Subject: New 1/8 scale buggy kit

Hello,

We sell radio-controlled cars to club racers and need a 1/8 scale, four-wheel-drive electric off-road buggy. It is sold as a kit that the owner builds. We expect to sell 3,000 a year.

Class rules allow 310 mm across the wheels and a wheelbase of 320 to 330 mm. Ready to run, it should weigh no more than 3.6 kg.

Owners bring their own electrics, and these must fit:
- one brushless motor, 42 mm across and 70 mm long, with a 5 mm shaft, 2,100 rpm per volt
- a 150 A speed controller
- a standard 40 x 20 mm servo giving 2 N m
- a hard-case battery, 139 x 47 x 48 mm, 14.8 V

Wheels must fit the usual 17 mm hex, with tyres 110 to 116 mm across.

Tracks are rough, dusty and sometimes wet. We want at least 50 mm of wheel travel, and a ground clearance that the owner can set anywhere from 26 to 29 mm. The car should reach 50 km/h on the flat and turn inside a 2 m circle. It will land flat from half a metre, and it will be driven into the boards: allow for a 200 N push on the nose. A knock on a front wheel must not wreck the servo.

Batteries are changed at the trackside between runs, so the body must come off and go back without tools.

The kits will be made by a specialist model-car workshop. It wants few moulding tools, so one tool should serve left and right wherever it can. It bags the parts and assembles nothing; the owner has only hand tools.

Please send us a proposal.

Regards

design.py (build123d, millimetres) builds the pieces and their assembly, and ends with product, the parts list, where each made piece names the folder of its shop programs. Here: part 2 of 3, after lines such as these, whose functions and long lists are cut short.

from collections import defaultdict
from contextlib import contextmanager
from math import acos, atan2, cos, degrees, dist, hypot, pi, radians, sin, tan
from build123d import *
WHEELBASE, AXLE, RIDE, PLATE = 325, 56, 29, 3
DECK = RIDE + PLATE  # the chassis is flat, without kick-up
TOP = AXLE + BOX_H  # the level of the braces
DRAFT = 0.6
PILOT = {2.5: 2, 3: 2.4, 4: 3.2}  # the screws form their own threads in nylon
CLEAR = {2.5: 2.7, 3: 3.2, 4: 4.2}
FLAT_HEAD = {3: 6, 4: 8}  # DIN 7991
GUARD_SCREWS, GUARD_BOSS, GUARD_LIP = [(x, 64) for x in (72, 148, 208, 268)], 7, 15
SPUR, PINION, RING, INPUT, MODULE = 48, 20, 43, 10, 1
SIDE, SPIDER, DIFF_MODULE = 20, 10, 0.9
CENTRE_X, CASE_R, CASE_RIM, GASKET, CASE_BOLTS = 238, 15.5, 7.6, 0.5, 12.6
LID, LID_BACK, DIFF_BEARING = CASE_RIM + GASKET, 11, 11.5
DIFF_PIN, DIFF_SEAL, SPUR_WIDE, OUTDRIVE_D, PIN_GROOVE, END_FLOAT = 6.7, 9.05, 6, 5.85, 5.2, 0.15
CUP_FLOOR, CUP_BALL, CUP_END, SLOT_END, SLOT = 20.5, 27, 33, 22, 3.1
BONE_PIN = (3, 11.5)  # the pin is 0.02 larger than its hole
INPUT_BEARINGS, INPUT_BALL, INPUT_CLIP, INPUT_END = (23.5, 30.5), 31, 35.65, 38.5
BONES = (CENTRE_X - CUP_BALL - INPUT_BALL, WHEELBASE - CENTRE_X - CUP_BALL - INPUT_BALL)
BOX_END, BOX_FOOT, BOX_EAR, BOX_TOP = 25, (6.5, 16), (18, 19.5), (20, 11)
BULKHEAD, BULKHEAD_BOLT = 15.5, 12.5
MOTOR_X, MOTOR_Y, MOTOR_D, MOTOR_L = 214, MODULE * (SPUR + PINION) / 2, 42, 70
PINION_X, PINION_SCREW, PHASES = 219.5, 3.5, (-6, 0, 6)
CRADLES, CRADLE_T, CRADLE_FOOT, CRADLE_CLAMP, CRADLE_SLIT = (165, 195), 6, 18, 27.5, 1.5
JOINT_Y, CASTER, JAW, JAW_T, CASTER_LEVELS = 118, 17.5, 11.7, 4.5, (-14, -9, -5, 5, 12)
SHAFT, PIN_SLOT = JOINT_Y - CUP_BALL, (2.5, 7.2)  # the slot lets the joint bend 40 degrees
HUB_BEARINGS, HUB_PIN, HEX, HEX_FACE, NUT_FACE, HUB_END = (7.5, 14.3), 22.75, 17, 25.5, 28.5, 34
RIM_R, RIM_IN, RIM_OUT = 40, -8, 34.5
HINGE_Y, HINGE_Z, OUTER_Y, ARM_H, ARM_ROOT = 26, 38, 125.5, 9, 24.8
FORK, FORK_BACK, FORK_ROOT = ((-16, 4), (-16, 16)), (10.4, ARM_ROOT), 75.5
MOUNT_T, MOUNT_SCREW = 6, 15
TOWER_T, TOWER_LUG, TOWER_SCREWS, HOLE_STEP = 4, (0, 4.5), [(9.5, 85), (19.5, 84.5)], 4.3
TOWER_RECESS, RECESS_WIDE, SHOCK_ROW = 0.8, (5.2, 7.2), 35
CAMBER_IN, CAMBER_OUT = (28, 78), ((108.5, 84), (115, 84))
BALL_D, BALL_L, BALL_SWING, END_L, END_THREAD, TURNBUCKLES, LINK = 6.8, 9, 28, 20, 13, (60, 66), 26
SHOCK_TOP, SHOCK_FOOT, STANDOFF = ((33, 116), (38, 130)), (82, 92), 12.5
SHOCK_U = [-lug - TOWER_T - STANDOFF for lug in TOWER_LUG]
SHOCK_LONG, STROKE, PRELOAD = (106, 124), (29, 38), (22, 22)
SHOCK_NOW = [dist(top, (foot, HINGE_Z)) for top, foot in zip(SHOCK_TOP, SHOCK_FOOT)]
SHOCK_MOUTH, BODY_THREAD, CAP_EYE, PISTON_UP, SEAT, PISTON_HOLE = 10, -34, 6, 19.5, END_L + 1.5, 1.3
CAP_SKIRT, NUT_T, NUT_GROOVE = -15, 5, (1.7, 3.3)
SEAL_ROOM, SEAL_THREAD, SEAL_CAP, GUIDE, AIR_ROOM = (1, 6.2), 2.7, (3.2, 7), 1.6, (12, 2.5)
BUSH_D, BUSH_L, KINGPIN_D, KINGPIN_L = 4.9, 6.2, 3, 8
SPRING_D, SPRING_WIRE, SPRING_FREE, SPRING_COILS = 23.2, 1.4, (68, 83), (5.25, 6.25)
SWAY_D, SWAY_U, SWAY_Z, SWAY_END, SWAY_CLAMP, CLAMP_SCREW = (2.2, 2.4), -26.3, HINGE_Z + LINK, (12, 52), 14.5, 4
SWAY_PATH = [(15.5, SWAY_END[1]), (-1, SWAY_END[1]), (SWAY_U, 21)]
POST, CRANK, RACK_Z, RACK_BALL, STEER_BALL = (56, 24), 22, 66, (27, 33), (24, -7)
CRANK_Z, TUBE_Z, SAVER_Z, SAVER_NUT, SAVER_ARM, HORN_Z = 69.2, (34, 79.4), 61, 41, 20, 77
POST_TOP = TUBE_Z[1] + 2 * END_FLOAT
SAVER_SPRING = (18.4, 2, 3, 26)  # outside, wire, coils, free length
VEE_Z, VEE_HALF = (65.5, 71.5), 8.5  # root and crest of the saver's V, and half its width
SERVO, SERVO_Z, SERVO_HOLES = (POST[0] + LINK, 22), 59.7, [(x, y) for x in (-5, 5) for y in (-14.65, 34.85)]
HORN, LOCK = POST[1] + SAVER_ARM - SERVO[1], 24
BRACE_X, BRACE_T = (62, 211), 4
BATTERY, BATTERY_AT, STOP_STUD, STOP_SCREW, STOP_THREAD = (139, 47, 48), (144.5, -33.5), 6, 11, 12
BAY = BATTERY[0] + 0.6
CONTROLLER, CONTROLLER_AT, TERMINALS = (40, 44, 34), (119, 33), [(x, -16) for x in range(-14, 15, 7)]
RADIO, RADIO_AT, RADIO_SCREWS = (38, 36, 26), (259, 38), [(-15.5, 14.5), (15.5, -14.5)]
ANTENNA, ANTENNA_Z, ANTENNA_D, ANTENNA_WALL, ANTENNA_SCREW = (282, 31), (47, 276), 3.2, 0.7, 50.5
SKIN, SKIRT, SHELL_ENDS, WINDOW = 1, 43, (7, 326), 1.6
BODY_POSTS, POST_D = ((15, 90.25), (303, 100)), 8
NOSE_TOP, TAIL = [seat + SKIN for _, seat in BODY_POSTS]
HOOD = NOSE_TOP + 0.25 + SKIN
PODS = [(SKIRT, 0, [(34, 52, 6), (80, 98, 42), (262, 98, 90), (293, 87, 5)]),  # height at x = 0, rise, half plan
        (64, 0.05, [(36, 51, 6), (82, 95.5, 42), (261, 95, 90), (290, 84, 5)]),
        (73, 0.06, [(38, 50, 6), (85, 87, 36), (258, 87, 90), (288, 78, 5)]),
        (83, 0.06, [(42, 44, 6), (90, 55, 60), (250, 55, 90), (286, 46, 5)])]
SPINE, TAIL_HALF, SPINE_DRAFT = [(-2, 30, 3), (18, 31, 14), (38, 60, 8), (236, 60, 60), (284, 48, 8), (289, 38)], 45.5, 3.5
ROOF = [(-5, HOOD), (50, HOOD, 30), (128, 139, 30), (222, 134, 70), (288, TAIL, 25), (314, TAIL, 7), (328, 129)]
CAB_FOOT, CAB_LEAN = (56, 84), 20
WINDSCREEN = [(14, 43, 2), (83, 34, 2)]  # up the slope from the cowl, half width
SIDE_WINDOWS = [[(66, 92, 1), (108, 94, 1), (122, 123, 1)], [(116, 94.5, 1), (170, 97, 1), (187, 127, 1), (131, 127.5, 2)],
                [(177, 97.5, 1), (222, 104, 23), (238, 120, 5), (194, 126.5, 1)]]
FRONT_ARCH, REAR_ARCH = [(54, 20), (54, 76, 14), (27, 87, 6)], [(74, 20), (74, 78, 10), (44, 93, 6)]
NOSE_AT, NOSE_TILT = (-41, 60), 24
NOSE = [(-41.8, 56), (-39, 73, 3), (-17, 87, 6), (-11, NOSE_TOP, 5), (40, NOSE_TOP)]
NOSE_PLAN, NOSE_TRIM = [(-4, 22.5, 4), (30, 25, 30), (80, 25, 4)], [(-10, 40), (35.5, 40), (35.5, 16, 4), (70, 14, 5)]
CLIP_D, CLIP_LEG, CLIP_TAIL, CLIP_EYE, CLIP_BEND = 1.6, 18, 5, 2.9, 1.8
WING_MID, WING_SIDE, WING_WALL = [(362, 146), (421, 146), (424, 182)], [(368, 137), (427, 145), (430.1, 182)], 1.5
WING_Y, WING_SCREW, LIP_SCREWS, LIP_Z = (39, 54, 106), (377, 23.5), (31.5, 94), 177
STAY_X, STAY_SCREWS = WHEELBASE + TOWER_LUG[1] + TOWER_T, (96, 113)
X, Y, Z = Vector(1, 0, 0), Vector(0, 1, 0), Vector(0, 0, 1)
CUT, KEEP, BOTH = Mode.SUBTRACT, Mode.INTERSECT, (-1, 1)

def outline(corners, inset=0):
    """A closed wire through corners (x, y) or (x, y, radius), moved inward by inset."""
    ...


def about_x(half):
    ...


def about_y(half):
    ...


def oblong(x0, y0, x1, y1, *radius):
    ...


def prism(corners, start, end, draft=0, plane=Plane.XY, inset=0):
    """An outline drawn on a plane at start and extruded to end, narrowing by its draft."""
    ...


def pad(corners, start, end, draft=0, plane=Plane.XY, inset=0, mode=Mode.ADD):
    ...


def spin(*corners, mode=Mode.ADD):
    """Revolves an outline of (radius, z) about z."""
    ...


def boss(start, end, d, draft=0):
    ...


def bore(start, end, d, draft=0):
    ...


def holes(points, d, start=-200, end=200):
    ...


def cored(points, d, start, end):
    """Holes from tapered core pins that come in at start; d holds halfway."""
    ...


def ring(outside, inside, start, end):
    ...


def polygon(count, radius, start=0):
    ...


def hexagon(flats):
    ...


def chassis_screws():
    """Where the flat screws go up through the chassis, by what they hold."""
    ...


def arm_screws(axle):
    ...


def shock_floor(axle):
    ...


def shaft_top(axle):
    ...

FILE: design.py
def make_spring_seat():
    with BuildPart() as part:
        spin((2.1, END_L), (3.85, END_L), (3.9, 16), (5.2, 16), (6, END_L), (12, END_L), (12, SEAT), (10.1, SEAT), (9.9, SEAT + 3), (8.7, SEAT + 3), (8.5, SEAT), (2.1, SEAT))
    return part.part


def spring_length(axle):
    return SHOCK_NOW[axle] - PRELOAD[axle] - SEAT


def make_shock_spring(axle):
    return ring(SPRING_D, SPRING_D - 2 * SPRING_WIRE, 0, spring_length(axle))


def make_standoff():
    with BuildPart() as part:
        spin((1.6, -STANDOFF), (4.5, -STANDOFF), (4.5, -9), (4, -8), (4, -BUSH_L / 2), (1.6, -BUSH_L / 2))
    return part.part


def make_bush():
    return ring(BUSH_D, 3.1, -BUSH_L / 2, BUSH_L / 2)


# Steering: the pieces on a post have their axis on z, at their height in the car

def make_steering_post():
    top = POST_TOP
    with BuildPart() as part:
        spin((2, DECK), (4.5, DECK), (4.5, 33.5), (3.6, 33.5), (3.6, TUBE_Z[0]), (3, TUBE_Z[0]), (3, top), (2, top), (2, top - 11), (0, top - 11), (0, DECK + 11), (2, DECK + 11))
    return part.part


def crank_arm():
    pad(about_x([(-CRANK - 4.5, 4.5, 4.4), (-4, 5)]), CRANK_Z, CRANK_Z + 4.8, 1)
    boss((-CRANK, 0, CRANK_Z), (-CRANK, 0, CRANK_Z + BUSH_L - 0.4), 8.5, 1)
    holes([(-CRANK, 0)], BUSH_D + 0.2)


def tube_bores():
    holes([(0, 0)], 10, end=TUBE_Z[0] + 3)  # bearings MR106
    holes([(0, 0)], 10, TUBE_Z[1] - 3)


def make_idler_crank():
    with BuildPart() as part:
        for end in TUBE_Z:
            boss((0, 0, CRANK_Z), (0, 0, end), 14.6, 1)
        crank_arm()
        for end in TUBE_Z:
            bore((0, 0, end), (0, 0, sum(TUBE_Z) / 2), 8.6, 1)
        tube_bores()
    return part.part


def saver_vee():
    """All above the V faces on which the saver's arm rides down against its spring; their ridge lies along the servo's link."""
    root, crest = VEE_Z
    return prism([(-12, crest), (-VEE_HALF, crest), (0, root), (VEE_HALF, crest), (12, crest), (12, 90), (-12, 90)], -12, 12, plane=Plane.YZ)


def make_saver_crank():
    top = TUBE_Z[1] - 1.5
    with BuildPart() as part:
        for end in (SAVER_Z, top):
            boss((0, 0, CRANK_Z), (0, 0, end), 19.6, DRAFT)
        add(saver_vee(), mode=KEEP)
        crank_arm()
        cored([(0, 0)], 14.25, VEE_Z[0], top)
    return part.part


def make_saver_arm():
    with BuildPart() as part:
        boss((0, 0, SAVER_Z), (0, 0, VEE_Z[1]), 19.6, DRAFT)
        add(saver_vee(), mode=CUT)
        pad(oblong(-3.5, 6, 3.5, SAVER_ARM), SAVER_Z, SAVER_Z + 4.5, 1)
        pad(oblong(-2, 8.5, 2, SAVER_ARM), SAVER_Z, VEE_Z[1] - 0.5, DRAFT)
        boss((0, SAVER_ARM, SAVER_Z), (0, SAVER_ARM, HORN_Z), 7.6, DRAFT)
        cored([(0, 0)], 14.25, VEE_Z[1], SAVER_Z)
        cored([(0, SAVER_ARM)], PILOT[3], HORN_Z, SAVER_Z)
    return part.part


def make_saver_tube():
    low, top = TUBE_Z
    with BuildPart() as part:  # M14 x 1
        spin((4, low), (6.4, low), (7, low + 0.6), (7, top - 1.5), (8.5, top - 1.5), (8.5, top), (4, top))
        tube_bores()
    return part.part


def make_saver_nut():
    with BuildPart() as part:
        spin((7, 0), (9.7, 0), (10, 0.3), (10, 4.7), (9.7, 5), (7, 5))
    return part.part


def make_saver_spring():
    outside, wire, *_ = SAVER_SPRING
    return ring(outside, outside - 2 * wire, 0, SAVER_Z - SAVER_NUT)


def make_link_plate():
    (x, y), pivot = RACK_BALL, (POST[0] - CRANK, POST[1])
    with BuildPart() as part:
        pad(about_x([(36.8, 17, 3), (x + 2, 21, 4), (x - 6, y + 2, 4), (x + 4, y + 5, 4), (42.5, 22, 8)]), RACK_Z, RACK_Z + PLATE)
        holes(about_x([pivot]), 3)
        holes(about_x([RACK_BALL]), CLEAR[3])
    return part.part


# Carriers for the electrics

def make_servo_mount():
    high = SERVO_Z - DECK
    with BuildPart() as part:
        pad(oblong(-12.8, -16, 12.8, 36.2, 3), 0, 8, 1)
        pad(oblong(-10.4, -11.4, 10.4, 31.6), 0, 8, -1, mode=CUT)
        pad(oblong(-2, -17, 2, -10), 3, 8, -1, mode=CUT)  # way out for the lead
        for point in SERVO_HOLES:
            boss((*point, 0), (*point, high), 7, DRAFT)
        cored(SERVO_HOLES, PILOT[3], 0, 13)
        cored(SERVO_HOLES, PILOT[3], high, high - 13)
    return part.part


def radio_plan():
    return oblong(-RADIO[0] / 2, -RADIO[1] / 2, RADIO[0] / 2, RADIO[1] / 2, 3.5)


def make_receiver_box():
    high, socket = RADIO[2], (ANTENNA[0] - RADIO_AT[0], ANTENNA[1] - RADIO_AT[1])
    with BuildPart() as part:
        pad(radio_plan(), 0, high, DRAFT)
        pad(radio_plan(), high, 2, DRAFT, inset=2, mode=CUT)
        for point in RADIO_SCREWS:
            boss((*point, 0), (*point, high), 6.6, DRAFT)
        pad(oblong(RADIO[0] / 2 - 1.8, socket[1] - 3.3, socket[0] + 3.3, socket[1] + 7.9, 1), 0, high - 4, DRAFT)
        cored([(socket[0] - 0.5, socket[1] + 4.4)], 3.8, 0, ANTENNA_Z[0] - DECK)
        bore((*socket, ANTENNA_SCREW - DECK), (socket[0], socket[1] + 9, ANTENNA_SCREW - DECK), PILOT[3])
        cored(RADIO_SCREWS, PILOT[3], 0, 12)
        cored(RADIO_SCREWS, PILOT[3], high, high - 12)
        cored([socket], 2.2, ANTENNA_Z[0] - DECK, 0)
        holes([socket], ANTENNA_D + 0.2, ANTENNA_Z[0] - DECK)
        pad(oblong(14, socket[1] - 0.7, socket[0], socket[1] + 0.7), 0, 4, 1, mode=CUT)  # way out for the aerial
        pad(oblong(-8, 14, 0, 20), high - 4, high, -2, mode=CUT)  # way out for the leads
    return part.part


def make_receiver_lid():
    with BuildPart() as part:
        pad(radio_plan(), 0, 2, 2)
        holes(RADIO_SCREWS, CLEAR[3])
    return part.part


def make_battery_stop():
    """The battery lies at -x."""
    half, high = BATTERY[1] / 2 + 0.2, BATTERY[2]
    with BuildPart() as part:
        pad(about_x([(0, half + 2.4), (2.8, half + 2.4, 1)]), 0, high, DRAFT)
        pad(about_x([(1.4, 4.7), (STOP_STUD + 4.7, 4.7, 4)]), 0, high, DRAFT)
        for s in BOTH:
            pad(oblong(-10, s * half, 1.5, s * (half + 2.3)), 0, 22, DRAFT)
            boss((STOP_STUD, s * STOP_SCREW, 0), (STOP_STUD, s * STOP_SCREW, 11), 8.5, DRAFT)
        cored([(STOP_STUD, y) for y in (-STOP_SCREW, STOP_SCREW)], PILOT[4], 11, 0)
        bore((STOP_STUD, 0, 0), (STOP_STUD, 0, high - STOP_THREAD), 5.2, DRAFT)
        holes([(STOP_STUD, 0)], 4)
    return part.part


def make_battery_strap():
    stud = BAY / 2 + STOP_STUD
    with BuildPart() as part:
        pad(about_y(about_x([(52, 14, 10), (62, 7.5, 10), (stud + 6, 6, 4)])[::-1]), 0, PLATE)
        pad(oblong(-42, -7, 42, 7, 7), 0, PLATE, mode=CUT)
        holes(about_y([(stud, 0)]), CLEAR[4])
    return part.part


def make_antenna_tube():
    return ring(ANTENNA_D, ANTENNA_D - 2 * ANTENNA_WALL, *ANTENNA_Z)


def make_antenna_cap():
    with BuildPart() as part:
        spin((1.45, -13), (2.7, -13), (2.6, 2, 1.8), (0, 2), (0, 0), (1.45, 0))
    return part.part


# Bodywork

def clip_height(axle):
    return (HOOD, TAIL)[axle] + CLIP_D / 2


def make_body_post(axle):
    seat, foot = BODY_POSTS[axle][1], TOP + (BRACE_T, PLATE)[axle]
    with BuildPart() as part:
        spin((0, foot), (3.8, foot), (4, seat - 2), (7.5, seat - 2), (7.5, seat), (POST_D / 2, seat), (POST_D / 2 - 0.1, seat + 10, 3.5), (0, seat + 10))
        cored([(0, 0)], PILOT[3], foot, seat + 7)
        bore((0, -5, clip_height(axle)), (0, 5, clip_height(axle)), CLIP_D + 0.2)
    return part.part


def clip_path():
    """The clip's wire after its straight leg, as bends of (angle, radius)."""
    eye = degrees(acos((CLIP_D / 2 + 0.05 + CLIP_BEND) / (CLIP_EYE + CLIP_BEND)))
    grip = (POST_D + CLIP_D) / 2
    waist = degrees(acos((CLIP_D + 0.1 + CLIP_BEND) / (grip + CLIP_BEND)))
    return [(-eye, CLIP_BEND), (180 + 2 * eye, CLIP_EYE), (-eye - waist, CLIP_BEND), (2 * waist, grip), (-waist - 30, CLIP_BEND)]


def clip_start():
    (angle, grip), (_, bend) = clip_path()[3], clip_path()[2]
    return CLIP_LEG - (grip + bend) * sin(radians(angle / 2))


def make_body_clip():
    """The post stands at the origin."""
    with BuildPart() as part:
        with BuildLine() as path:
            wire = Line((clip_start(), 0), (clip_start() - CLIP_LEG, 0))
            for angle, radius in clip_path():
                wire = JernArc(wire @ 1, wire % 1, radius, angle)
            Line(wire @ 1, wire @ 1 + (wire % 1) * CLIP_TAIL)
        with BuildSketch(Plane.YZ.offset(clip_start())):
            Circle(CLIP_D / 2)
        sweep(path=path.wire())
    return part.part


def roofed(half, z, lean, start, end, inset):
    """The line of the roof between two sides that lean in, with rounded shoulders."""
    with BuildPart() as form:
        pad([(ROOF[0][0], 0), *ROOF, (350, 129), (350, 0)], -70, 70, plane=Plane.XZ, inset=inset)
        pad(about_y([(half + z * tan(radians(lean)), 0), (half - (154 - z) * tan(radians(lean)), 154)]), start, end, plane=Plane.YZ, inset=inset, mode=KEEP)
        fillet([e for e in form.edges() if e.center().Z > 88 and 30 < abs(e.center().Y) and e.bounding_box().size.X > 1], 4 - inset)
    return form.part

def shell_form(inset, low=SKIRT):
    """The solid that the shell's outside (inset 0) or inside encloses."""
    levels = [(Plane((0, 0, z), (1, 0, rise), (-rise, 0, 1)).offset(-inset * k / 3 - (SKIRT - low) * (k == 0))) * outline(about_x(plan), inset) for k, (z, rise, plan) in enumerate(PODS)]
    (foot, high), lean = CAB_FOOT, radians(CAB_LEAN)
    (x0, z0), (x1, z1) = ROOF[1][:2], ROOF[2][:2]
    with BuildPart() as form:
        add(roofed(foot, high, CAB_LEAN, -10, 360, inset))
        pad(about_x(SPINE), low, 145, SPINE_DRAFT, inset=inset, mode=KEEP)
        add(roofed(TAIL_HALF, SKIRT, SPINE_DRAFT, 270, 335, inset) & prism(oblong(0, -70, 340, 70), low, 145))
        add(Solid.make_loft(levels, ruled=True))
        screen = Plane((x0, 0, z0), (x1 - x0, 0, z1 - z0), (z0 - z1, 0, x1 - x0))
        pad(about_x(WINDSCREEN), 0.3, -WINDOW - inset, 35, screen, -1.2 * inset, CUT)
        for s in BOTH:
            side = Plane((0, s * foot, high), X, (0, -cos(lean), -s * sin(lean)))
            for corners in SIDE_WINDOWS:
                pad([(x, (z - high) / cos(lean), r + 0.5) for x, z, r in corners], -s * 0.3, s * (WINDOW / 2 + inset), 30, side, -1.2 * inset, CUT)
    return form.part


def shell_holes():
    return [((x, 0), POST_D + 0.4) for x, _ in BODY_POSTS] + [(ANTENNA, 7)]


def make_shell():
    with BuildPart() as part:
        add(shell_form(0))
        add(shell_form(SKIN, SKIRT - 0.5), mode=CUT)
        pad(oblong(SHELL_ENDS[0], -110, SHELL_ENDS[1], 110), 0, 150, mode=KEEP)
        pad(about_y(FRONT_ARCH), -5, 45, plane=Plane.YZ, mode=CUT)
        pad(about_y(REAR_ARCH), 283, 335, plane=Plane.YZ, mode=CUT)
        for point, d in shell_holes():
            holes([point], d)
    return part.part


NOSE_FRAME = Pos(NOSE_AT[0], 0, NOSE_AT[1]) * Rot(0, -NOSE_TILT, 0)

def nose_form(inset, low=0):
    """The nose has its rim on z = 0."""
    with BuildPart() as form:
        add(NOSE_FRAME.inverse() * prism([*NOSE, (NOSE[-1][0], NOSE[0][1])], -40, 40, plane=Plane.XZ, inset=inset))
        pad(about_x(NOSE_PLAN), low, 30, 5, inset=inset, mode=KEEP)
    return form.part


def nose_hole():
    return [(NOSE_FRAME.inverse() * Pos(BODY_POSTS[0][0], 0, z)).position for z in (NOSE_TOP, NOSE_TOP - 3 * SKIN)]


def make_nose():
    with BuildPart() as part:
        add(nose_form(0))
        add(nose_form(SKIN, -0.5), mode=CUT)
        pad(about_x(NOSE_TRIM), -1, 30, mode=KEEP)
        bore(*nose_hole(), POST_D + 0.4)
    return part.part


def across_wing(section, reach=WING_Y[2]):
    """Lofts a section, made from the wing's underside, from tip to tip."""
    stations = [(-reach, WING_SIDE), (-WING_Y[1], WING_SIDE), (-WING_Y[0], WING_MID), (WING_Y[0], WING_MID), (WING_Y[1], WING_SIDE), (reach, WING_SIDE)]
    return Solid.make_loft([Plane.XZ.offset(y) * outline(section(*line)) for y, line in stations], ruled=True)


def lip_plane(y):
    """The back of the wing's rear wall at a screw of the lip."""
    _, (x1, z1), (x2, z2) = WING_MID if abs(y) < WING_Y[0] else WING_SIDE
    return Plane((x2 - (x2 - x1) * (z2 - LIP_Z) / (z2 - z1), y, LIP_Z), Y, (z2 - z1, 0, x1 - x2))


def lip_planes():
    return [lip_plane(s * y) for y in LIP_SCREWS for s in BOTH]


def lip_holes():
    for plane in lip_planes():
        bore(plane.origin - plane.z_dir * 3, plane.origin + plane.z_dir * 3, CLEAR[2.5])


def make_wing(drilled=True):
    wall = WING_WALL
    (x0, z0), (x1, z1), (x2, z2) = WING_SIDE
    deck = Plane((x0, 0, z0 + wall), (x1 - x0, 0, z1 - z0), (z0 - z1, 0, x1 - x0))
    with BuildPart() as part:
        add(across_wing(lambda a, b, c: [a, (*b, 12), c, (c[0] - wall, c[1]), (b[0] - wall * 0.915, b[1] + wall * (0.865 if b[1] > a[1] else 1), 12 - wall), (a[0], a[1] + wall)]))
        for s in BOTH:
            for y, corners in ((WING_Y[2] - 1.35, [(x0 + 0.3, z0 + 1), (x1 - 1, z1 + 0.9, 11), (x2 - 1, z2 - 0.2), (381, 174, 6), (x0 + 2, 161, 6)]),
                               (WING_Y[0] - 1.35, [(362.3, 147), (420, 147, 11), (423, 181.8), (368, 171, 4), (363, 165, 4)])):
                add(prism(corners, -s * y - 2, -s * y + 2, plane=Plane.XZ) & prism(oblong(350, s * y - 1.3, 440, s * y + 1.3), 136, 185, DRAFT))  # end plate, fin
            for y, corners in ((62, [(390, 141), (426, 146, 10), (427.5, 166), (420, 158, 20)]), (14, [(384, 147), (420, 147, 10), (421.5, 168), (413, 161, 20)])):
                add(prism(corners, -s * y - 3, -s * y + 3, plane=Plane.XZ) & prism(oblong(380, s * y - 2.2, 440, s * y + 2.2), 140, 170, 2.5))  # gusset
            for x in (7, 16, 25):
                pad(oblong(x - 2.2, s * (70 - x / 4), x + 2.2, s * (92 + x / 4), 2.1), -0.6, 1, plane=deck, mode=CUT)
            for z in (-9, -16):
                pad(oblong(-12, z - 2.2, 18, z + 2.2, 1) if s > 0 else oblong(-18, z - 2.2, 12, z + 2.2, 1), 0.2 - wall, -wall - 1, plane=lip_plane(s * 82), mode=CUT)
        holes(about_x([WING_SCREW]), CLEAR[3])
        if drilled:
            lip_holes()
    return part.part


def make_wing_lip(drilled=True):
    def section(_, b, c):
        x = c[0] - 10 * (c[0] - b[0]) / (c[1] - b[1])
        return [(x, c[1] - 10), (x + 2, c[1] - 10), (c[0] + 2, c[1]), (c[0] + 4.5, c[1] + 0.3), (c[0] + 4.5, c[1] + 2), (c[0] + 0.17, c[1] + 2)]

    with BuildPart() as part:
        add(across_wing(section))
        if drilled:
            lip_holes()
    return part.part


def make_wing_stay():
    """x as in the car, y is height."""
    top = WING_MID[0][1]
    with BuildPart() as part:
        for s in BOTH:
            pad([(STAY_X, 92), (345, 92, 3), (383, 136, 6), (394, 141, 2), (394, top), (364, top), (344, 117.5, 6), (STAY_X, 117.5)], 0, s * 3, 1)
            for corners in ([(STAY_X + 4, 100, 1), (345, 100, 1), (353, 109, 1), (STAY_X + 4, 109, 1)], [(347, 113, 1), (357, 113, 1), (373, 131.5, 1), (372.5, 141.5, 1), (366.5, 141.5, 1)]):
                pad(corners, 0, s * 3, -1, mode=CUT)
        for z in STAY_SCREWS:
            bore((STAY_X, z, 0), (STAY_X + 9, z, 0), PILOT[3])
        bore((WING_SCREW[0], top, 0), (WING_SCREW[0], top - 11, 0), PILOT[3])
    return part.part


def make_wing_washer():
    with BuildPart() as part:
        spin((1.6, 0), (7, 0), (7, 1.2), (5.5, 2.5), (3, 2.5), (1.6, 1.1))
    return part.part


# Bought parts

def make_screw(head, size, long):
    """The face that bears is on z = 0; a flat or set screw has its top there."""
    r, key = size / 2, {"cap": 0.8, "set": 0.5}.get(head, 0.63) * size
    crown = {"button": [(0.95 * size, 0), (0.95 * size, 0.1 * size), (0.45 * size, 0.55 * size), (0, 0.55 * size)], "set": [(0, 0)],
             "cap": [(0.88 * size, 0), (0.88 * size, size, 0.3), (0, size)], "flat": [(FLAT_HEAD.get(size, 0) / 2, 0), (0, 0)]}[head]
    with BuildPart() as part:
        spin((0, -long), (r - 0.3, -long), (r, 0.3 - long), (r, r - crown[0][0] if head == "flat" else 0), *crown)
        pad(hexagon(key), crown[-1][1], crown[-1][1] - 0.4 * size, mode=CUT)
    return part.part


def make_lock_nut(size):
    flats, high, whole = {2.5: (5, 2, 2.75), 3: (5.5, 2.4, 4), 4: (7, 3.2, 5)}[size]
    with BuildPart() as part:
        pad(hexagon(flats), 0, high)
        boss((0, 0, high), (0, 0, whole), flats - 0.3, 14)
        holes([(0, 0)], size)
    return part.part


def make_pin(d, long):
    with BuildPart() as part:
        spin((0, 0), (0.4 * d, 0), (d / 2, 0.1 * d), (d / 2, long - 0.1 * d), (0.4 * d, long), (0, long))
    return part.part


def make_o_ring(inside, cord):
    return Torus((inside + cord) / 2, cord / 2)


def make_small_bearing(outer):
    with BuildPart() as part:
        spin(*[(5 if outer else 3, z) for z in (0, 3)], *[(r + 0.04 * outer, z) for r, z in ((3.7, 3), (3.7, 2), (4.2, 1.5), (3.7, 1), (3.7, 0))])
    return part.part


def make_circlip():
    with BuildPart() as part:
        boss((0, 0.35, 0), (0, 0.35, 1), 14.4)
        pad(oblong(-5, -8.2, 5, -3.5, 0.8), 0, 1)
        holes([(0, 0)], 11.5)
        pad(oblong(-1.65, -10, 1.65, 0), 0, 1, mode=CUT)
        holes(about_y([(3.3, -6.6)]), 1.7)
    return part.part


def make_motor():
    with BuildPart() as part:
        spin((2.6, 0), (MOTOR_D / 2, 0, 1.5), (MOTOR_D / 2, -MOTOR_L, 1.5), (0, -MOTOR_L), (0, -MOTOR_L + 4), (2.6, -MOTOR_L + 4), (2.6, -12.1), (4.1, -12.1), (4.1, -9.9), (2.6, -9.9))
        for z in range(-43, -25, 3):
            add(ring(MOTOR_D + 1, MOTOR_D - 2, z, z + 1.2), mode=CUT)
        for x in PHASES:
            boss((x, 18, 6 - MOTOR_L), (x, MOTOR_D / 2 + 2, 6 - MOTOR_L), 4.5)  # terminals
    return part.part


def make_motor_shaft():
    with BuildPart() as part:
        boss((0, 0, -MOTOR_L + 4.1), (0, 0, 20), 5)
        boss((0, 0, -12), (0, 0, -10), 8)
        pad(oblong(2, -3, 3, 3), 4, 20, mode=CUT)
    return part.part


def make_servo():
    """Standard size: the ears rest on z = 0 and the output is on z."""
    with BuildPart() as part:
        pad(oblong(-10, -10.1, 10, 30.3, 1), -26.7, 10)
        pad(oblong(-10, -17.15, 10, 37.35, 1.6), 0, 2.5)
        holes(SERVO_HOLES, 4.4)
        boss((0, 0, 10), (0, 0, 11.6), 13)
        holes([(0, 0)], 6.1, 6, 12)
        holes([(0, 0)], 8.2, 6, 8.2)
    return part.part


def make_servo_horn():
    top = HORN_Z - SERVO_Z
    with BuildPart() as part:
        spin((0, 6.1), (4, 6.1), (4, 8.1), (2.95, 8.1), (2.95, 12), (5, 12), (5, top), (2.7, top), (2.7, top + 1.5, 1), (0, top + 1.5))
        pad(about_y([(5, 0), (3.5, HORN + 3.5, 3)]), 12, top)
        holes([(0, HORN)], 3)
    return part.part


def make_controller():
    long, wide, high = CONTROLLER
    with BuildPart() as part:
        pad(oblong(-long / 2, -wide / 2, long / 2, wide / 2, 2), 0, high - 8)
        pad(oblong(-15, -10, 15, 20, 2), high - 8, high)
        add(Pos(0, 5, 0) * ring(27, 12, high - 2, high), mode=CUT)  # fan
        for point in TERMINALS:
            boss((*point, high - 8), (*point, high - 4), 5)
    return part.part


def make_block(long, wide, high):
    with BuildPart() as part:
        pad(oblong(-long / 2, -wide / 2, long / 2, wide / 2, 2), 0, high)
    return part.part


# Putting it together: each call of put places a copy, gives it to a body and adds a step

PLACES, BODIES, STEPS, JOINS, JOINTS = defaultdict(list), defaultdict(list, frame=[]), [[]], [], []
LOOPS, COUPLES, SPRINGS, STOPS, SCREWS = [], [], [], [], {}
AXLES, SIDES = ("front", "rear"), {-1: "left", 1: "right"}
INWARD, UPRIGHT, FLIP = (X, -X), Rot(0, 90, 0), Rot(180, 0, 0)


def frame(origin, z, x=None):
    return Plane(origin=origin, x_dir=x, z_dir=z).location


def axis(place, way=Z):
    return (place * Pos(way)).position - place.position


def point(axle, u, y, z):
    return X * (WHEELBASE * axle) + INWARD[axle] * u + Vector(0, y, z)


def step(copies, *moves, **more):
    way = {"from": moves[0].normalized(), "travel": moves[0].length} if len(moves) == 1 else {"path": list(moves)} if moves else {}
    STEPS[-1].append({"put": copies, **way, **more})


def add_copy(name, body, place):
    PLACES[name].append(place)
    BODIES[body].append(copy := f"{name}-{len(PLACES[name])}")
    return copy


def put(name, body, place, *moves, **more):
    """Without moves, it comes in along its own z."""
    step([copy := add_copy(name, body, place)], *(moves or [axis(place) * 40]), **more)
    return copy


@contextmanager
def aside(group, *moves):
    STEPS.append([])
    yield
    steps = STEPS.pop()
    STEPS[-1].append({"group": group, "steps": steps})
    step(["@" + group], *moves)


def screw(head, size, long, body, seats, way, forming=False):  # those in tapped metal take thread lock
    """Screws that come in from way; forming ones go into nylon."""
    name = f"{head} screw M{size}x{long}{' for nylon' * forming}".capitalize().replace(" m", " M")
    SCREWS[name] = head, size, long, forming
    step(copies := [add_copy(name, body, frame(seat, way)) for seat in seats], way * (long + 2))
    return copies


def nut(size, body, seats, way):
    step(copies := [add_copy(f"Lock nut M{size}", body, frame(seat, way)) for seat in seats], way * 10)
    return copies


def bolt(size, long, body, seat, way, grip, head="button"):
    screw(head, size, long, body, [seat], way)
    nut(size, body, [seat - way * grip], -way)


def from_below(what, long, size=4, forming=True):
    screw("flat", size, long, "frame", [Vector(*p, RIDE) for p in chassis_screws()[what]], -Z, forming)


def bearing(size, outer, inner, place, way):
    step([add_copy(f"Bearing {size} outer ring", outer, place), add_copy(f"Bearing {size} inner ring", inner, place)], way)


def joint(name, on, at, way, kind="hinge", **more):
    JOINTS.append({"name": name, "type": kind, "on": on, "moves": name, "at": at, "axis": way, **more})


def gears(follows, drive, ratio, between):
    COUPLES.append({"follows": follows, "drive": drive, "ratio": ratio, "between": between})


def pin_in_slot(cup, shaft, at, along, pin):
    """The ball runs in the cup's bore and its pin in the cup's slot."""
    LOOPS.extend({"between": [cup, shaft], "type": "slot", "at": at + pin * reach, "along": along, "axis": pin} for reach in (0, 0.4))


def ball_in(eye, body, place, name="Ball"):
    JOINS.append([put(name, body, place), eye, "snap"])


def far_ball(link, on, at, way):
    """The ball that closes a linkage swivels in its link."""
    joint(f"{link} ball", link, at, way, "ball", range=[-BALL_SWING, BALL_SWING])
    LOOPS.extend({"between": [f"{link} ball", on], "at": at + way * (s * BALL_D / 2), "axis": way} for s in BOTH)  # its screw clamps it


def ball_joints(link, first, second, ends, way):
    joint(link, first, ends[0], (ends[1] - ends[0]).normalized(), "ball", range={swing: [-BALL_SWING, BALL_SWING] for swing in ("tilt", "lean", "turn")})  # about the ball's screw it turns freely
    far_ball(link, second, ends[1], way)


def link_with_ends(middle, link, bodies, ends, ways):
    """A threaded rod with a ball end and a ball at each end."""
    along = (ends[1] - ends[0]).normalized()
    put(middle, link, frame((ends[0] + ends[1]) / 2, along))
    for body, end, way, out in zip(bodies, ends, ways, (-along, along)):
        eye = put("Ball end", link, frame(end, way - out * way.dot(out), -out), out * 16)  # its nylon thread is tight and locks the rod
        ball_in(eye, body, frame(end, way))


def output(name, case, place):
    """An outdrive with its seal and pin, through the wall on the side of +z."""
    out, across = axis(place), axis(place, X)
    bearing(688, "frame", case, place * Pos(0, 0, DIFF_BEARING), out * 8)
    put("Outdrive", name, place)
    put("Differential O-ring", case, place * Pos(0, 0, DIFF_SEAL), out * -25)
    return place * Pos(-5, 0, DIFF_PIN) * UPRIGHT, out, across


def differential(name, gear, place):
    """Returns its gear and the bodies of its outputs, the one in the lid first."""
    case, outs, lid = f"{name} differential", [f"{name} lid output", f"{name} case output"], axis(place)
    joint(case, "frame", place.position, lid)
    put("Differential case", case, place)
    pin, _, across = output(outs[1], case, place * FLIP)
    put("Drive pin", outs[1], pin, across * 8.05, lid * 25)
    lower, spiders = put("Side gear", outs[1], place * FLIP, lid * 25), []
    for k, turned in enumerate((place, place * Rot(0, 0, 90) * FLIP)):
        with aside(f"{name} cross {k + 1}", lid * 25):
            put("Cross shaft", case, turned)
            for s in BOTH:
                spider, seat = f"{name} spider {len(spiders) + 1}", turned * Rot(0, 90 * s, 0)
                spiders.append((spider, put("Spider gear", spider, seat * Rot(0, 0, 180 / SPIDER)), axis(seat)))
    put("Gasket", case, place)  # the case is filled with silicone oil first
    with aside(f"{name} lid", lid * 25):
        wheel = put(gear, case, place * Rot(0, 0, -90))
        put("Drive pin", outs[0], output(outs[0], case, place)[0], across * 8.4, lid * -15)
        upper = put("Side gear", outs[0], place, lid * -20)
    screw("flat", 3, 12, case, [(place * Pos(*p, LID_BACK)).position for p in polygon(4, CASE_BOLTS, 45)], lid, True)
    for out, s in zip(outs, (1, -1)):
        joint(out, case, place.position + lid * (s * DIFF_BEARING), lid)
    for spider, copy, way in spiders:
        joint(spider, case, place.position + way * 8, way)
        gears(spider, outs[0], -SIDE / SPIDER, [copy, upper])
    gears(outs[1], spiders[0][0], SPIDER / SIDE, [lower, spiders[0][1]])
    return wheel, outs


def dogbone(axle, cup):  # it runs straight and floats between its cups, which would also let it tilt
    body, place = f"{AXLES[axle]} dogbone", frame(point(axle, INPUT_BALL, 0, AXLE), INWARD[axle], Z)
    joint(body, cup, place.position, INWARD[axle], "slide", range=[-0.55, CUP_BALL - 4 - CUP_FLOOR - 0.05])
    with aside(body, -INWARD[axle] * 20):
        bone = put(f"{AXLES[axle].title()} dogbone", body, place)
        for z in (0, BONES[axle]):
            JOINS.append([put("Dogbone pin", body, place * Pos(-BONE_PIN[1] / 2, 0, z) * UPRIGHT), bone, "press"])


def gearbox(axle):
    """Returns the axle's outputs by side."""
    name, inward, centre = AXLES[axle], INWARD[axle], point(axle, 0, 0, AXLE)
    across, line, face = Z.cross(inward), f"{name} input", -TOWER_LUG[axle]
    place = frame(centre, inward, across)
    joint(line, "frame", centre + inward * INPUT_BEARINGS[1], inward)
    dogbone(axle, line)
    with aside(f"{name} gearbox", -inward * 25):
        put(f"{name.title()} gearbox case", "frame", place)
        for z, s in zip(INPUT_BEARINGS, BOTH):
            bearing(6801, "frame", line, place * Pos(0, 0, z), inward * (s * 32))
        pinion = put("Input gear", line, place * Rot(0, 0, 90), -inward * 42)
        JOINS.append([put("Circlip", line, place * Pos(0, 0, INPUT_CLIP)), pinion, "snap"])
        with aside(f"{name} differential", -inward * 30):
            wheel, outs = differential(name, "Ring gear", frame(centre, across, inward) * Rot(0, 0, 90))
        put("Gearbox cover", "frame", frame(centre, -inward, -across))
        screw("cap", 3, 16, "frame", [point(axle, -9, s * BOX_EAR[0], AXLE + BOX_EAR[1]) for s in BOTH], -inward, True)
        put(f"{name.title()} tower", "frame", frame(point(axle, face, 0, 0), -inward, -across))
        screw("button", 3, 14, "frame", [point(axle, face - TOWER_T, y, z) for y, z in about_y(TOWER_SCREWS)], -inward, True)
        for s in BOTH:
            put("Arm mount", "frame", frame(point(axle, s * BOX_END, 0, HINGE_Z), inward * s, Y), inward * (s * 20))
            screw("button", 3, 14, "frame", [point(axle, s * (BOX_END + MOUNT_T), k * MOUNT_SCREW, HINGE_Z) for k in BOTH], inward * s, True)
    from_below(f"{name} gearbox", 12)
    gears(f"{name} differential", line, -INPUT / RING, [wheel, pinion])
    return dict(zip((round(across.Y), -round(across.Y)), outs))


def arm_angle(axle, shock):
    """How far the arm rises when its shock has that length."""
    (y, z), foot = SHOCK_TOP[axle], SHOCK_FOOT[axle] - HINGE_Y
    top = hypot(y - HINGE_Y, z - HINGE_Z)
    return degrees(atan2(z - HINGE_Z, y - HINGE_Y) - acos((top**2 + foot**2 - shock**2) / (2 * top * foot)))


def corner(axle, side):
    return f"{AXLES[axle]} {SIDES[side]}"


def arm(axle, side):
    name, inward, body = AXLES[axle].title(), INWARD[axle], f"{corner(axle, side)} arm"
    place = frame(point(axle, 0, side * HINGE_Y, HINGE_Z), inward.cross(Y * side), inward)
    with aside(body, Y * (side * 30)):
        put(f"{name} arm", body, place)
        put(f"{name} arm cover", body, Pos(0, 0, ARM_H / 2 + 0.75) * place, Z * 10)
        screw("button", 2.5, 8, body, [point(axle, u, side * (HINGE_Y + y), HINGE_Z + ARM_H / 2 + 1.5) for u, y in arm_screws(axle)], Z, True)
    bolt(4, 70, "frame", point(axle, -BOX_END - MOUNT_T, side * HINGE_Y, HINGE_Z), -inward, 2 * (BOX_END + MOUNT_T), "cap")  # a screw for a hinge pin
    # The shock ends the travel, without droop screws; in use the tyre stays on the ground and the chassis moves
    joint(body, "frame", place.position, X * side, range=[round(arm_angle(axle, SHOCK_LONG[axle] - k * STROKE[axle]), 2) for k in (0, 1)], lifted=True)

def sway_bar(axle):
    name, inward, centre = AXLES[axle], INWARD[axle], point(axle, SWAY_U, 0, SWAY_Z)
    ends = {side: f"{corner(axle, side)} sway end" for side in BOTH}
    with aside(f"{name} sway bar", Z * 29, -inward * 60):
        bar = put(f"{name.title()} sway bar", ends[-1], frame(point(axle, 0, 0, SWAY_Z), Z, inward))
        for side in BOTH:
            link, on = f"{corner(axle, side)} sway link", f"{corner(axle, side)} arm"
            top, low = [point(axle, SWAY_END[0], side * SWAY_END[1], z) for z in (SWAY_Z, HINGE_Z)]
            with aside(link, inward * 16):
                eyes = put("Ball link", link, frame(top, inward, -Z))
                ball_in(eyes, ends[side], frame(top, -inward, Z), "Sway collar")
                ball_in(eyes, f"{link} ball", frame(low, inward))
            screw("set", 3, 3, ends[side], [top - inward * 7 + Z * (3 + SWAY_D[axle] / 2)], Z)
            ball_joints(link, ends[side], on, (top, low), inward)
    for side in BOTH:
        put("Sway clamp", "frame", frame(point(axle, -BOX_END, side * SWAY_CLAMP, SWAY_Z), -inward, Y))
        screw("button", 2.5, 10, "frame", [point(axle, -BOX_END - 4, side * SWAY_CLAMP, SWAY_Z + k * CLAMP_SCREW) for k in BOTH], -inward, True)
        screw("button", 3, 25, f"{corner(axle, side)} arm", [point(axle, ARM_ROOT, side * SWAY_END[1], HINGE_Z)], inward, True)
    joint(ends[-1], "frame", centre, Y)
    joint(ends[1], ends[-1], centre, Y, flexes=bar, range=[-25, 25])
    SPRINGS.append({"copy": bar, **{word: [ends[s], point(axle, SWAY_PATH[0][0], s * SWAY_END[1], SWAY_Z)] for word, s in zip(("from", "to"), BOTH)}})


def hub_frame(axle, side):
    """z outward, y along the kingpin or up."""
    up = Vector(sin(radians(CASTER)), 0, cos(radians(CASTER))) if axle == 0 else Z
    return frame(point(axle, 0, side * JOINT_Y, AXLE), Y * side, up.cross(Y * side))

def hub(axle, side, outdrive):
    name, inward, out, held = corner(axle, side), INWARD[axle], Y * side, hub_frame(axle, side)
    centre, up = held.position, axis(held, Y)
    place, inner = frame(centre, out, Z), centre - out * SHAFT
    carrier, wheel, barrel, shaft = (f"{name} {n}" for n in ("carrier", "wheel", "barrel", "shaft"))
    block = carrier if axle else f"{name} steering"
    with aside(f"{name} hub", out * 30, inward * 2, out * 80):  # it steps round the shock's spring
        put("Hub carrier" if axle else f"{SIDES[side].title()} steering block", block, held)
        for t, s in zip(HUB_BEARINGS, BOTH):
            bearing(688, block, wheel, place * Pos(0, 0, t), out * (s * 22))
        with aside(f"{name} universal shaft", out * -40):
            bone = put("Drive shaft", shaft, frame(inner, out, X))
            JOINS.append([put("Dogbone pin", shaft, frame(inner - X * (BONE_PIN[1] / 2), X)), bone, "press"])
            put("Barrel", barrel, frame(centre, X, Z))
            put("Stub axle", wheel, place)
            put("Cross pin", wheel, place * Pos(-6, 0, 0) * UPRIGHT)
            put("Joint sleeve", wheel, place)
        put("Hex hub", wheel, place)
        put("Hub pin", wheel, place * Pos(-8, 0, HUB_PIN) * UPRIGHT)
        screw("set", 4, 6, wheel, [centre + out * (HUB_PIN + 7.5)], out)
        if axle == 0:
            put(f"{SIDES[side].title()} caster block", carrier, frame(centre, out, Z.cross(out)), out * -35, X * 1.6, out * -80)
            for s in BOTH:
                put("Kingpin", carrier, frame(centre + up * (s * (JAW + JAW_T)), up * s), up * (s * 10))
    hinge = point(axle, 0, side * OUTER_Y, HINGE_Z)
    bolt(3, (40, 55)[axle], f"{name} arm", hinge - inward * ARM_ROOT, -inward, ARM_ROOT + FORK_BACK[axle], "cap")
    joint(carrier, f"{name} arm", hinge, X)
    if axle == 0:
        joint(block, carrier, centre, up)
    joint(wheel, block, centre + out * HUB_BEARINGS[1], -Y)
    joint(barrel, wheel, centre, Z)
    joint(shaft, barrel, centre, X)
    pin_in_slot(outdrive, shaft, inner, out, X)

    link, u = f"{name} camber link", BALL_L / 2 - TOWER_LUG[axle]
    ends = [point(axle, u, side * y, z) for y, z in (CAMBER_IN, CAMBER_OUT[axle])]
    with aside(link, (out * 0.3 + Z) * 12 if axle else inward * 12, inward * 30):
        link_with_ends(f"{AXLES[axle].title()} turnbuckle", link, ("frame", f"{link} ball"), ends, (inward, inward))
    bolt(3, 18, "frame", ends[0] + inward * (BALL_L / 2), inward, BALL_L + TOWER_T - TOWER_RECESS)
    bolt(3, 20, carrier, ends[1] - inward * (10.5, 7.54)[axle], -inward, (15, 15.08)[axle])
    ball_joints(link, "frame", carrier, ends, inward)


def shock(axle, side):
    name, kind, inward, u = corner(axle, side), AXLES[axle].title(), INWARD[axle], SHOCK_U[axle]
    body, rod_, on = f"{name} shock", f"{name} shock shaft", f"{name} arm"
    top, foot = point(axle, u, side * SHOCK_TOP[axle][0], SHOCK_TOP[axle][1]), point(axle, u, side * SHOCK_FOOT[axle], HINGE_Z)
    up, floor = (top - foot).normalized(), shock_floor(axle)
    upper, lower = frame(top, up, X), frame(foot, up, X)
    with aside(body, Z * 14, Y * (side * 30), Z * 60):
        tube = put(f"{kind} shock body", body, upper)
        for piece, z in (("Shock O-ring", SEAL_ROOM[0] + 0.9), ("Seal guide", sum(SEAL_ROOM) / 2), ("Shock O-ring", SEAL_ROOM[1] - 0.9)):
            put(piece, body, upper * Pos(0, 0, floor - z), up * -10)
        gland = put("Seal cap", body, upper * Pos(0, 0, floor), up * -10)
        with aside(rod_, up * 100):
            put(f"{kind} shock shaft", rod_, lower)
            piston = put("Piston", rod_, lower * Pos(0, 0, shaft_top(axle)))
            nut(2.5, rod_, [foot + up * (shaft_top(axle) + 2.5)], up)
        put("Bladder", body, upper)  # the body is filled with silicone oil first
        put("Shock cap", body, upper)
        with aside(f"{name} preload nut", up * -90):
            put("Preload nut", body, upper * Pos(0, 0, -PRELOAD[axle]))  # it is turned to set the ride height, and its O-ring holds it; no joint here
            put("Preload O-ring", body, upper * Pos(0, 0, NUT_T / 2 - PRELOAD[axle]))
        spring = put(f"{kind} spring", body, lower * Pos(0, 0, SEAT), up * -75)
        seat = put("Spring seat", rod_, lower, up * -20)
        ball_in(put("Ball end", rod_, frame(foot, inward, up), up * -16), f"{rod_} ball", frame(foot, inward))
        for piece in ("Bush", "Standoff"):
            put(piece, "frame", frame(top, -inward), inward * 10)
    screw("cap", 3, 25, "frame", [top + inward * (STANDOFF + TOWER_T)], inward)
    put("Washer M3", "frame", frame(top - inward * (BUSH_L / 2), -inward))
    nut(3, "frame", [top - inward * (BUSH_L / 2 + 0.5)], -inward)
    screw("button", 3, 22, on, [foot - inward * 10.3], -inward, True)
    joint(body, "frame", top, X)
    now, long = SHOCK_NOW[axle], SHOCK_LONG[axle]
    joint(rod_, body, top + up * floor, up, "slide", range=[now - long, now - long + STROKE[axle]])
    SPRINGS.append({"copy": spring, "from": [rod_, foot + up * SEAT], "to": [body, top - up * PRELOAD[axle]]})
    STOPS.extend({"joint": rod_, "at": at, "between": pair} for at, pair in zip(JOINTS[-1]["range"], ([piston, tube], [seat, gland])))
    far_ball(rod_, on, foot, inward)


def steering():
    cranks, rack = {-1: "idler crank", 1: "saver crank"}, "link plate"
    posts = {side: Pos(POST[0], side * POST[1], 0) for side in BOTH}
    for place in posts.values():
        put("Steering post", "frame", place)
    from_below("posts", 10, forming=False)
    with aside("bellcranks", Z * 60):
        put("Link plate", rack, Pos())
        put("Idler crank", cranks[-1], posts[-1])
        with aside("servo saver", Z * 50):
            put("Saver tube", cranks[1], posts[1])
            put("Saver crank", cranks[1], posts[1], Z * -50)
            put("Saver arm", cranks[1], posts[1], Z * -40)
            spring = put("Saver spring", cranks[1], posts[1] * Pos(0, 0, SAVER_NUT), Z * -30)
            put("Saver nut", cranks[1], posts[1] * Pos(0, 0, SAVER_NUT - 5), Z * -12)
        for side, place in posts.items():
            pivot = place * Pos(-CRANK, 0, RACK_Z + PLATE + BUSH_L)
            put("Bush", rack, pivot * Pos(0, 0, -BUSH_L / 2), Z * 12)
            put("Washer M3", rack, pivot, Z * 12)
            screw("button", 3, 10, rack, [pivot.position + Z * 0.5], Z)
            for z, s in ((TUBE_Z[0], -1), (TUBE_Z[1] - 3, 1)):
                bearing("MR106", cranks[side], "frame", place * Pos(0, 0, z), Z * (s * 8))
            joint(cranks[side], "frame", Vector(POST[0], side * POST[1], CRANK_Z), Z)
    # Over about 1 N m the saver's arm turns on the tube, up to 60 degrees each way, and rides down its greased V; here it moves with the crank
    SPRINGS.append({"copy": spring, "from": [cranks[1], Vector(*POST, SAVER_NUT)], "to": [cranks[1], Vector(*POST, SAVER_Z)]})
    joint(rack, cranks[1], Vector(POST[0] - CRANK, POST[1], CRANK_Z), Z)
    LOOPS.append({"between": [cranks[-1], rack], "at": Vector(POST[0] - CRANK, -POST[1], CRANK_Z), "axis": Z})
    for side in BOTH:
        link, block, held = f"{SIDES[side]} tie rod", f"{corner(0, side)} steering", hub_frame(0, side)
        up = axis(held, Y)
        ends = [Vector(RACK_BALL[0], side * RACK_BALL[1], RACK_Z - BALL_L / 2), (held * Pos(-side * STEER_BALL[0], JAW - 0.2 + BALL_L / 2, STEER_BALL[1])).position]
        with aside(link, (Y * side + X * 0.1) * 40):
            link_with_ends("Front turnbuckle", link, (rack, f"{link} ball"), ends, (Z, up))
        bolt(3, 18, rack, ends[0] + Z * (BALL_L / 2 + PLATE), Z, BALL_L + PLATE)
        bolt(3, 18, block, ends[1] + up * (BALL_L / 2), up, BALL_L + 3.48)
        ball_joints(link, rack, block, ends, up)

    put("Servo mount", "frame", Pos(*SERVO, DECK))
    from_below("servo", 12, 3)
    step(servo := [add_copy(name, body, Pos(*SERVO, SERVO_Z)) for name, body in (("Servo", "frame"), ("Servo horn", "steer"))], Z * 40)
    ears = [Vector(*p, SERVO_Z + 2.5) for p in chassis_screws()["servo"]]
    step([add_copy("Washer M3", "frame", Pos(ear)) for ear in ears], Z * 20)
    screw("button", 3, 14, "frame", [ear + Z * 0.5 for ear in ears], Z, True)
    ends = [Vector(x, POST[1] + SAVER_ARM, HORN_Z + BALL_L / 2) for x in (SERVO[0], POST[0])]
    with aside("servo link", Z * 20):
        eyes = put("Ball link", "servo link", frame(ends[0], Z, -X))
        for body, end in zip(("steer", "servo link ball"), ends):
            ball_in(eyes, body, Pos(end))
    screw("button", 3, 14, "steer", [ends[0] + Z * (BALL_L / 2)], Z)
    screw("button", 3, 22, cranks[1], [ends[1] + Z * (BALL_L / 2)], Z, True)
    # The radio's end points set the lock, and the steering blocks stop a knock; the tyres stay on the ground and the caster tilts the car a little
    joint("steer", "frame", Vector(*SERVO, SERVO_Z + 10), Z, range=[-LOCK, LOCK], holds_by=servo, lifted=True)
    ball_joints("servo link", "steer", cranks[1], ends, Z)


def centre_drive():
    """Returns the centre differential's outputs, the front one first."""
    blocks = [(CENTRE_X + e * BULKHEAD, X * e) for e in BOTH]
    for x, way in blocks:
        put("Bulkhead", "frame", frame((x, 0, AXLE), -Z, way), Z * 30)
    with aside("centre differential", Z * 40):
        spur, outs = differential("centre", "Spur gear", frame((CENTRE_X, 0, AXLE), -X, Y))
    for x, way in blocks:
        put("Bulkhead", "frame", frame((x, 0, AXLE), Z, way))
    place = frame((MOTOR_X, MOTOR_Y, AXLE), X, Y)
    with aside("motor", X * -8, Z * 50):
        step(motor := [add_copy("Motor", "frame", place), add_copy("Motor shaft", "motor", place)], X * 20)
        for x in CRADLES:
            JOINS.append([put("Motor cradle", "frame", frame((x, MOTOR_Y, AXLE), X, Y), X * 80), motor[0], "clamp"])
        screw("cap", 3, 16, "frame", [Vector(x, MOTOR_Y + CRADLE_CLAMP, AXLE + 7) for x in CRADLES], Z)
        pinion = put("Pinion", "motor", Pos(PINION_X - MOTOR_X, 0, 0) * place)
        screw("set", 4, 4, "motor", [Vector(PINION_X + PINION_SCREW, MOTOR_Y + 6, AXLE)], Y)
    from_below("cradles", 10, forming=False)
    joint("motor", "frame", place.position, X)
    gears("centre differential", "motor", PINION / SPUR, [spur, pinion])
    return outs


def braces():
    ends = [Vector(x, 0, TOP - BALL_L / 2) for x in BRACE_X]
    for axle, (name, thick) in enumerate((("Top brace", BRACE_T), ("Centre plate", PLATE))):
        with aside(name.lower(), Z * 30):
            put(name, "frame", Pos())
            put(f"{AXLES[axle].title()} body post", "frame", Pos(BODY_POSTS[axle][0], 0, 0))
            screw("button", 3, (10, 14)[axle], "frame", [Vector(BODY_POSTS[axle][0], 0, TOP)], -Z, True)
            if axle == 0:
                with aside("brace rod", Z * -20):
                    link_with_ends("Brace rod", "frame", ("frame", "frame"), ends, (Z, Z))
                bolt(3, 18, "frame", ends[0] + Z * (BALL_L / 2 + thick), Z, BALL_L + thick)
        screw("button", 3, 12, "frame", [point(axle, BOX_TOP[0], s * BOX_TOP[1], TOP + thick) for s in BOTH], Z, True)
    screw("button", 4, 12, "frame", [Vector(*p, TOP + BRACE_T) for p in about_x([POST])], Z)
    from_below("bulkheads", 60, forming=False)
    nut(4, "frame", [Vector(*p, TOP + PLATE) for p in chassis_screws()["bulkheads"]], Z)
    screw("button", 3, 16, "frame", [ends[1] + Z * (BALL_L / 2 + PLATE)], Z)
    put("Lock nut M3", "frame", frame(ends[1] - Z * (BALL_L / 2), -Z), Z * -4.4, X * -25, Y * -30, Z * 40)


def electrics():
    JOINS.append([put("Speed controller", "frame", Pos(*CONTROLLER_AT, DECK)), "Chassis-1", "glue"])  # double-sided tape
    box = put("Receiver box", "frame", Pos(*RADIO_AT, DECK))
    from_below("radio", 12, 3)
    JOINS.append([put("Receiver", "frame", Pos(*RADIO_AT, DECK + 2)), box, "glue"])  # double-sided tape
    put("Receiver lid", "frame", Pos(*RADIO_AT, DECK + RADIO[2]))
    screw("button", 3, 10, "frame", [Vector(*p, DECK + RADIO[2] + 2) for p in chassis_screws()["radio"]], Z, True)
    tube = put("Antenna tube", "frame", Pos(*ANTENNA, 0))
    screw("set", 3, 6, "frame", [Vector(*ANTENNA, ANTENNA_SCREW) + Y * (ANTENNA_D / 2 + 6)], Y, True)
    JOINS.append([put("Antenna cap", "frame", Pos(*ANTENNA, ANTENNA_Z[1])), tube, "press"])
    x, y = BATTERY_AT
    for s in BOTH:
        put("Battery stop", "frame", frame((x + s * BAY / 2, y, DECK), Z, X * s), Z * 60)
    from_below("stops", 12)
    from_below("studs", 60, forming=False)


def battery():
    put("Battery", "frame", Pos(*BATTERY_AT, DECK), Z * 60)
    put("Battery strap", "frame", Pos(*BATTERY_AT, DECK + BATTERY[2]))
    nut(4, "frame", [Vector(*p, DECK + BATTERY[2] + PLATE) for p in chassis_screws()["studs"]], Z)


def wheel(axle, side):
    body, place = f"{corner(axle, side)} wheel", frame(point(axle, 0, side * JOINT_Y, AXLE), Y * side, Z)
    middle = place * Pos(0, 0, (RIM_IN + RIM_OUT) / 2)
    with aside(body, Y * (side * 50)):
        rim = put("Wheel", body, place)
        with aside(f"{corner(axle, side)} tyre", Y * (side * 50)):
            tyre = put("Tyre", body, middle)
            put("Tyre insert", body, middle, Y * (side * 50))
    put("Wheel nut", body, place * Pos(0, 0, NUT_FACE))
    JOINS.append([tyre, rim, "glue"])


def bodywork():
    for y in (-WING_SCREW[1], WING_SCREW[1]):
        put("Wing stay", "frame", frame((0, y, 0), -Y, X), X * 20)
        screw("button", 3, 12, "frame", [Vector(STAY_X - TOWER_T, y, z) for z in STAY_SCREWS], -X, True)
    with aside("wing", Z * 20):
        put("Wing", "frame", Pos())
        put("Wing lip", "frame", Pos(), X * 10)
        for plane in lip_planes():
            bolt(2.5, 8, "frame", plane.origin + plane.z_dir * 2, plane.z_dir, 2 + WING_WALL)
    seats = [Vector(*p, WING_MID[0][1] + WING_WALL) for p in about_x([WING_SCREW])]
    step([add_copy("Wing washer", "frame", Pos(seat)) for seat in seats], Z * 10)
    screw("flat", 3, 14, "frame", [seat + Z * 2.5 for seat in seats], Z, True)
    put("Nose", "frame", NOSE_FRAME, Z * 11, X * -70)
    put("Shell", "frame", Pos(), Z * 200)  # it lifts off for battery and switch once the clips are pulled; no joint here
    for axle, (x, _) in enumerate(BODY_POSTS):
        clip = put("Body clip", "frame", frame((x, 0, clip_height(axle)), Z, -Y), Y * 25)
        JOINS.append([clip, f"{AXLES[axle].title()} body post-1", "snap"])


def assemble():
    put("Chassis", "frame", Pos())
    for axle, centre in enumerate(centre_drive()):
        outs, line = gearbox(axle), f"{AXLES[axle]} dogbone"
        LOOPS.append({"between": [centre, line], "type": "slot", "at": point(axle, INPUT_BALL + BONES[axle], 0, AXLE + 5), "along": X, "axis": Z})
        for side in BOTH:
            arm(axle, side)
        sway_bar(axle)
        for side in BOTH:
            shock(axle, side)
            hub(axle, side, outs[side])
    put("Bumper", "frame", Pos(), X * -20)
    from_below("bumper", 10, 3)
    for side in BOTH:
        put(f"{SIDES[side].title()} side guard", "frame", Pos(), Z * 8, Y * (side * 30))
    screw("flat", 3, 10, "frame", [Vector(*p, DECK + GUARD_BOSS) for p in about_x(GUARD_SCREWS)], Z)
    steering()
    electrics()
    braces()
    battery()
    for axle in (0, 1):
        for side in BOTH:
            wheel(axle, side)
    bodywork()
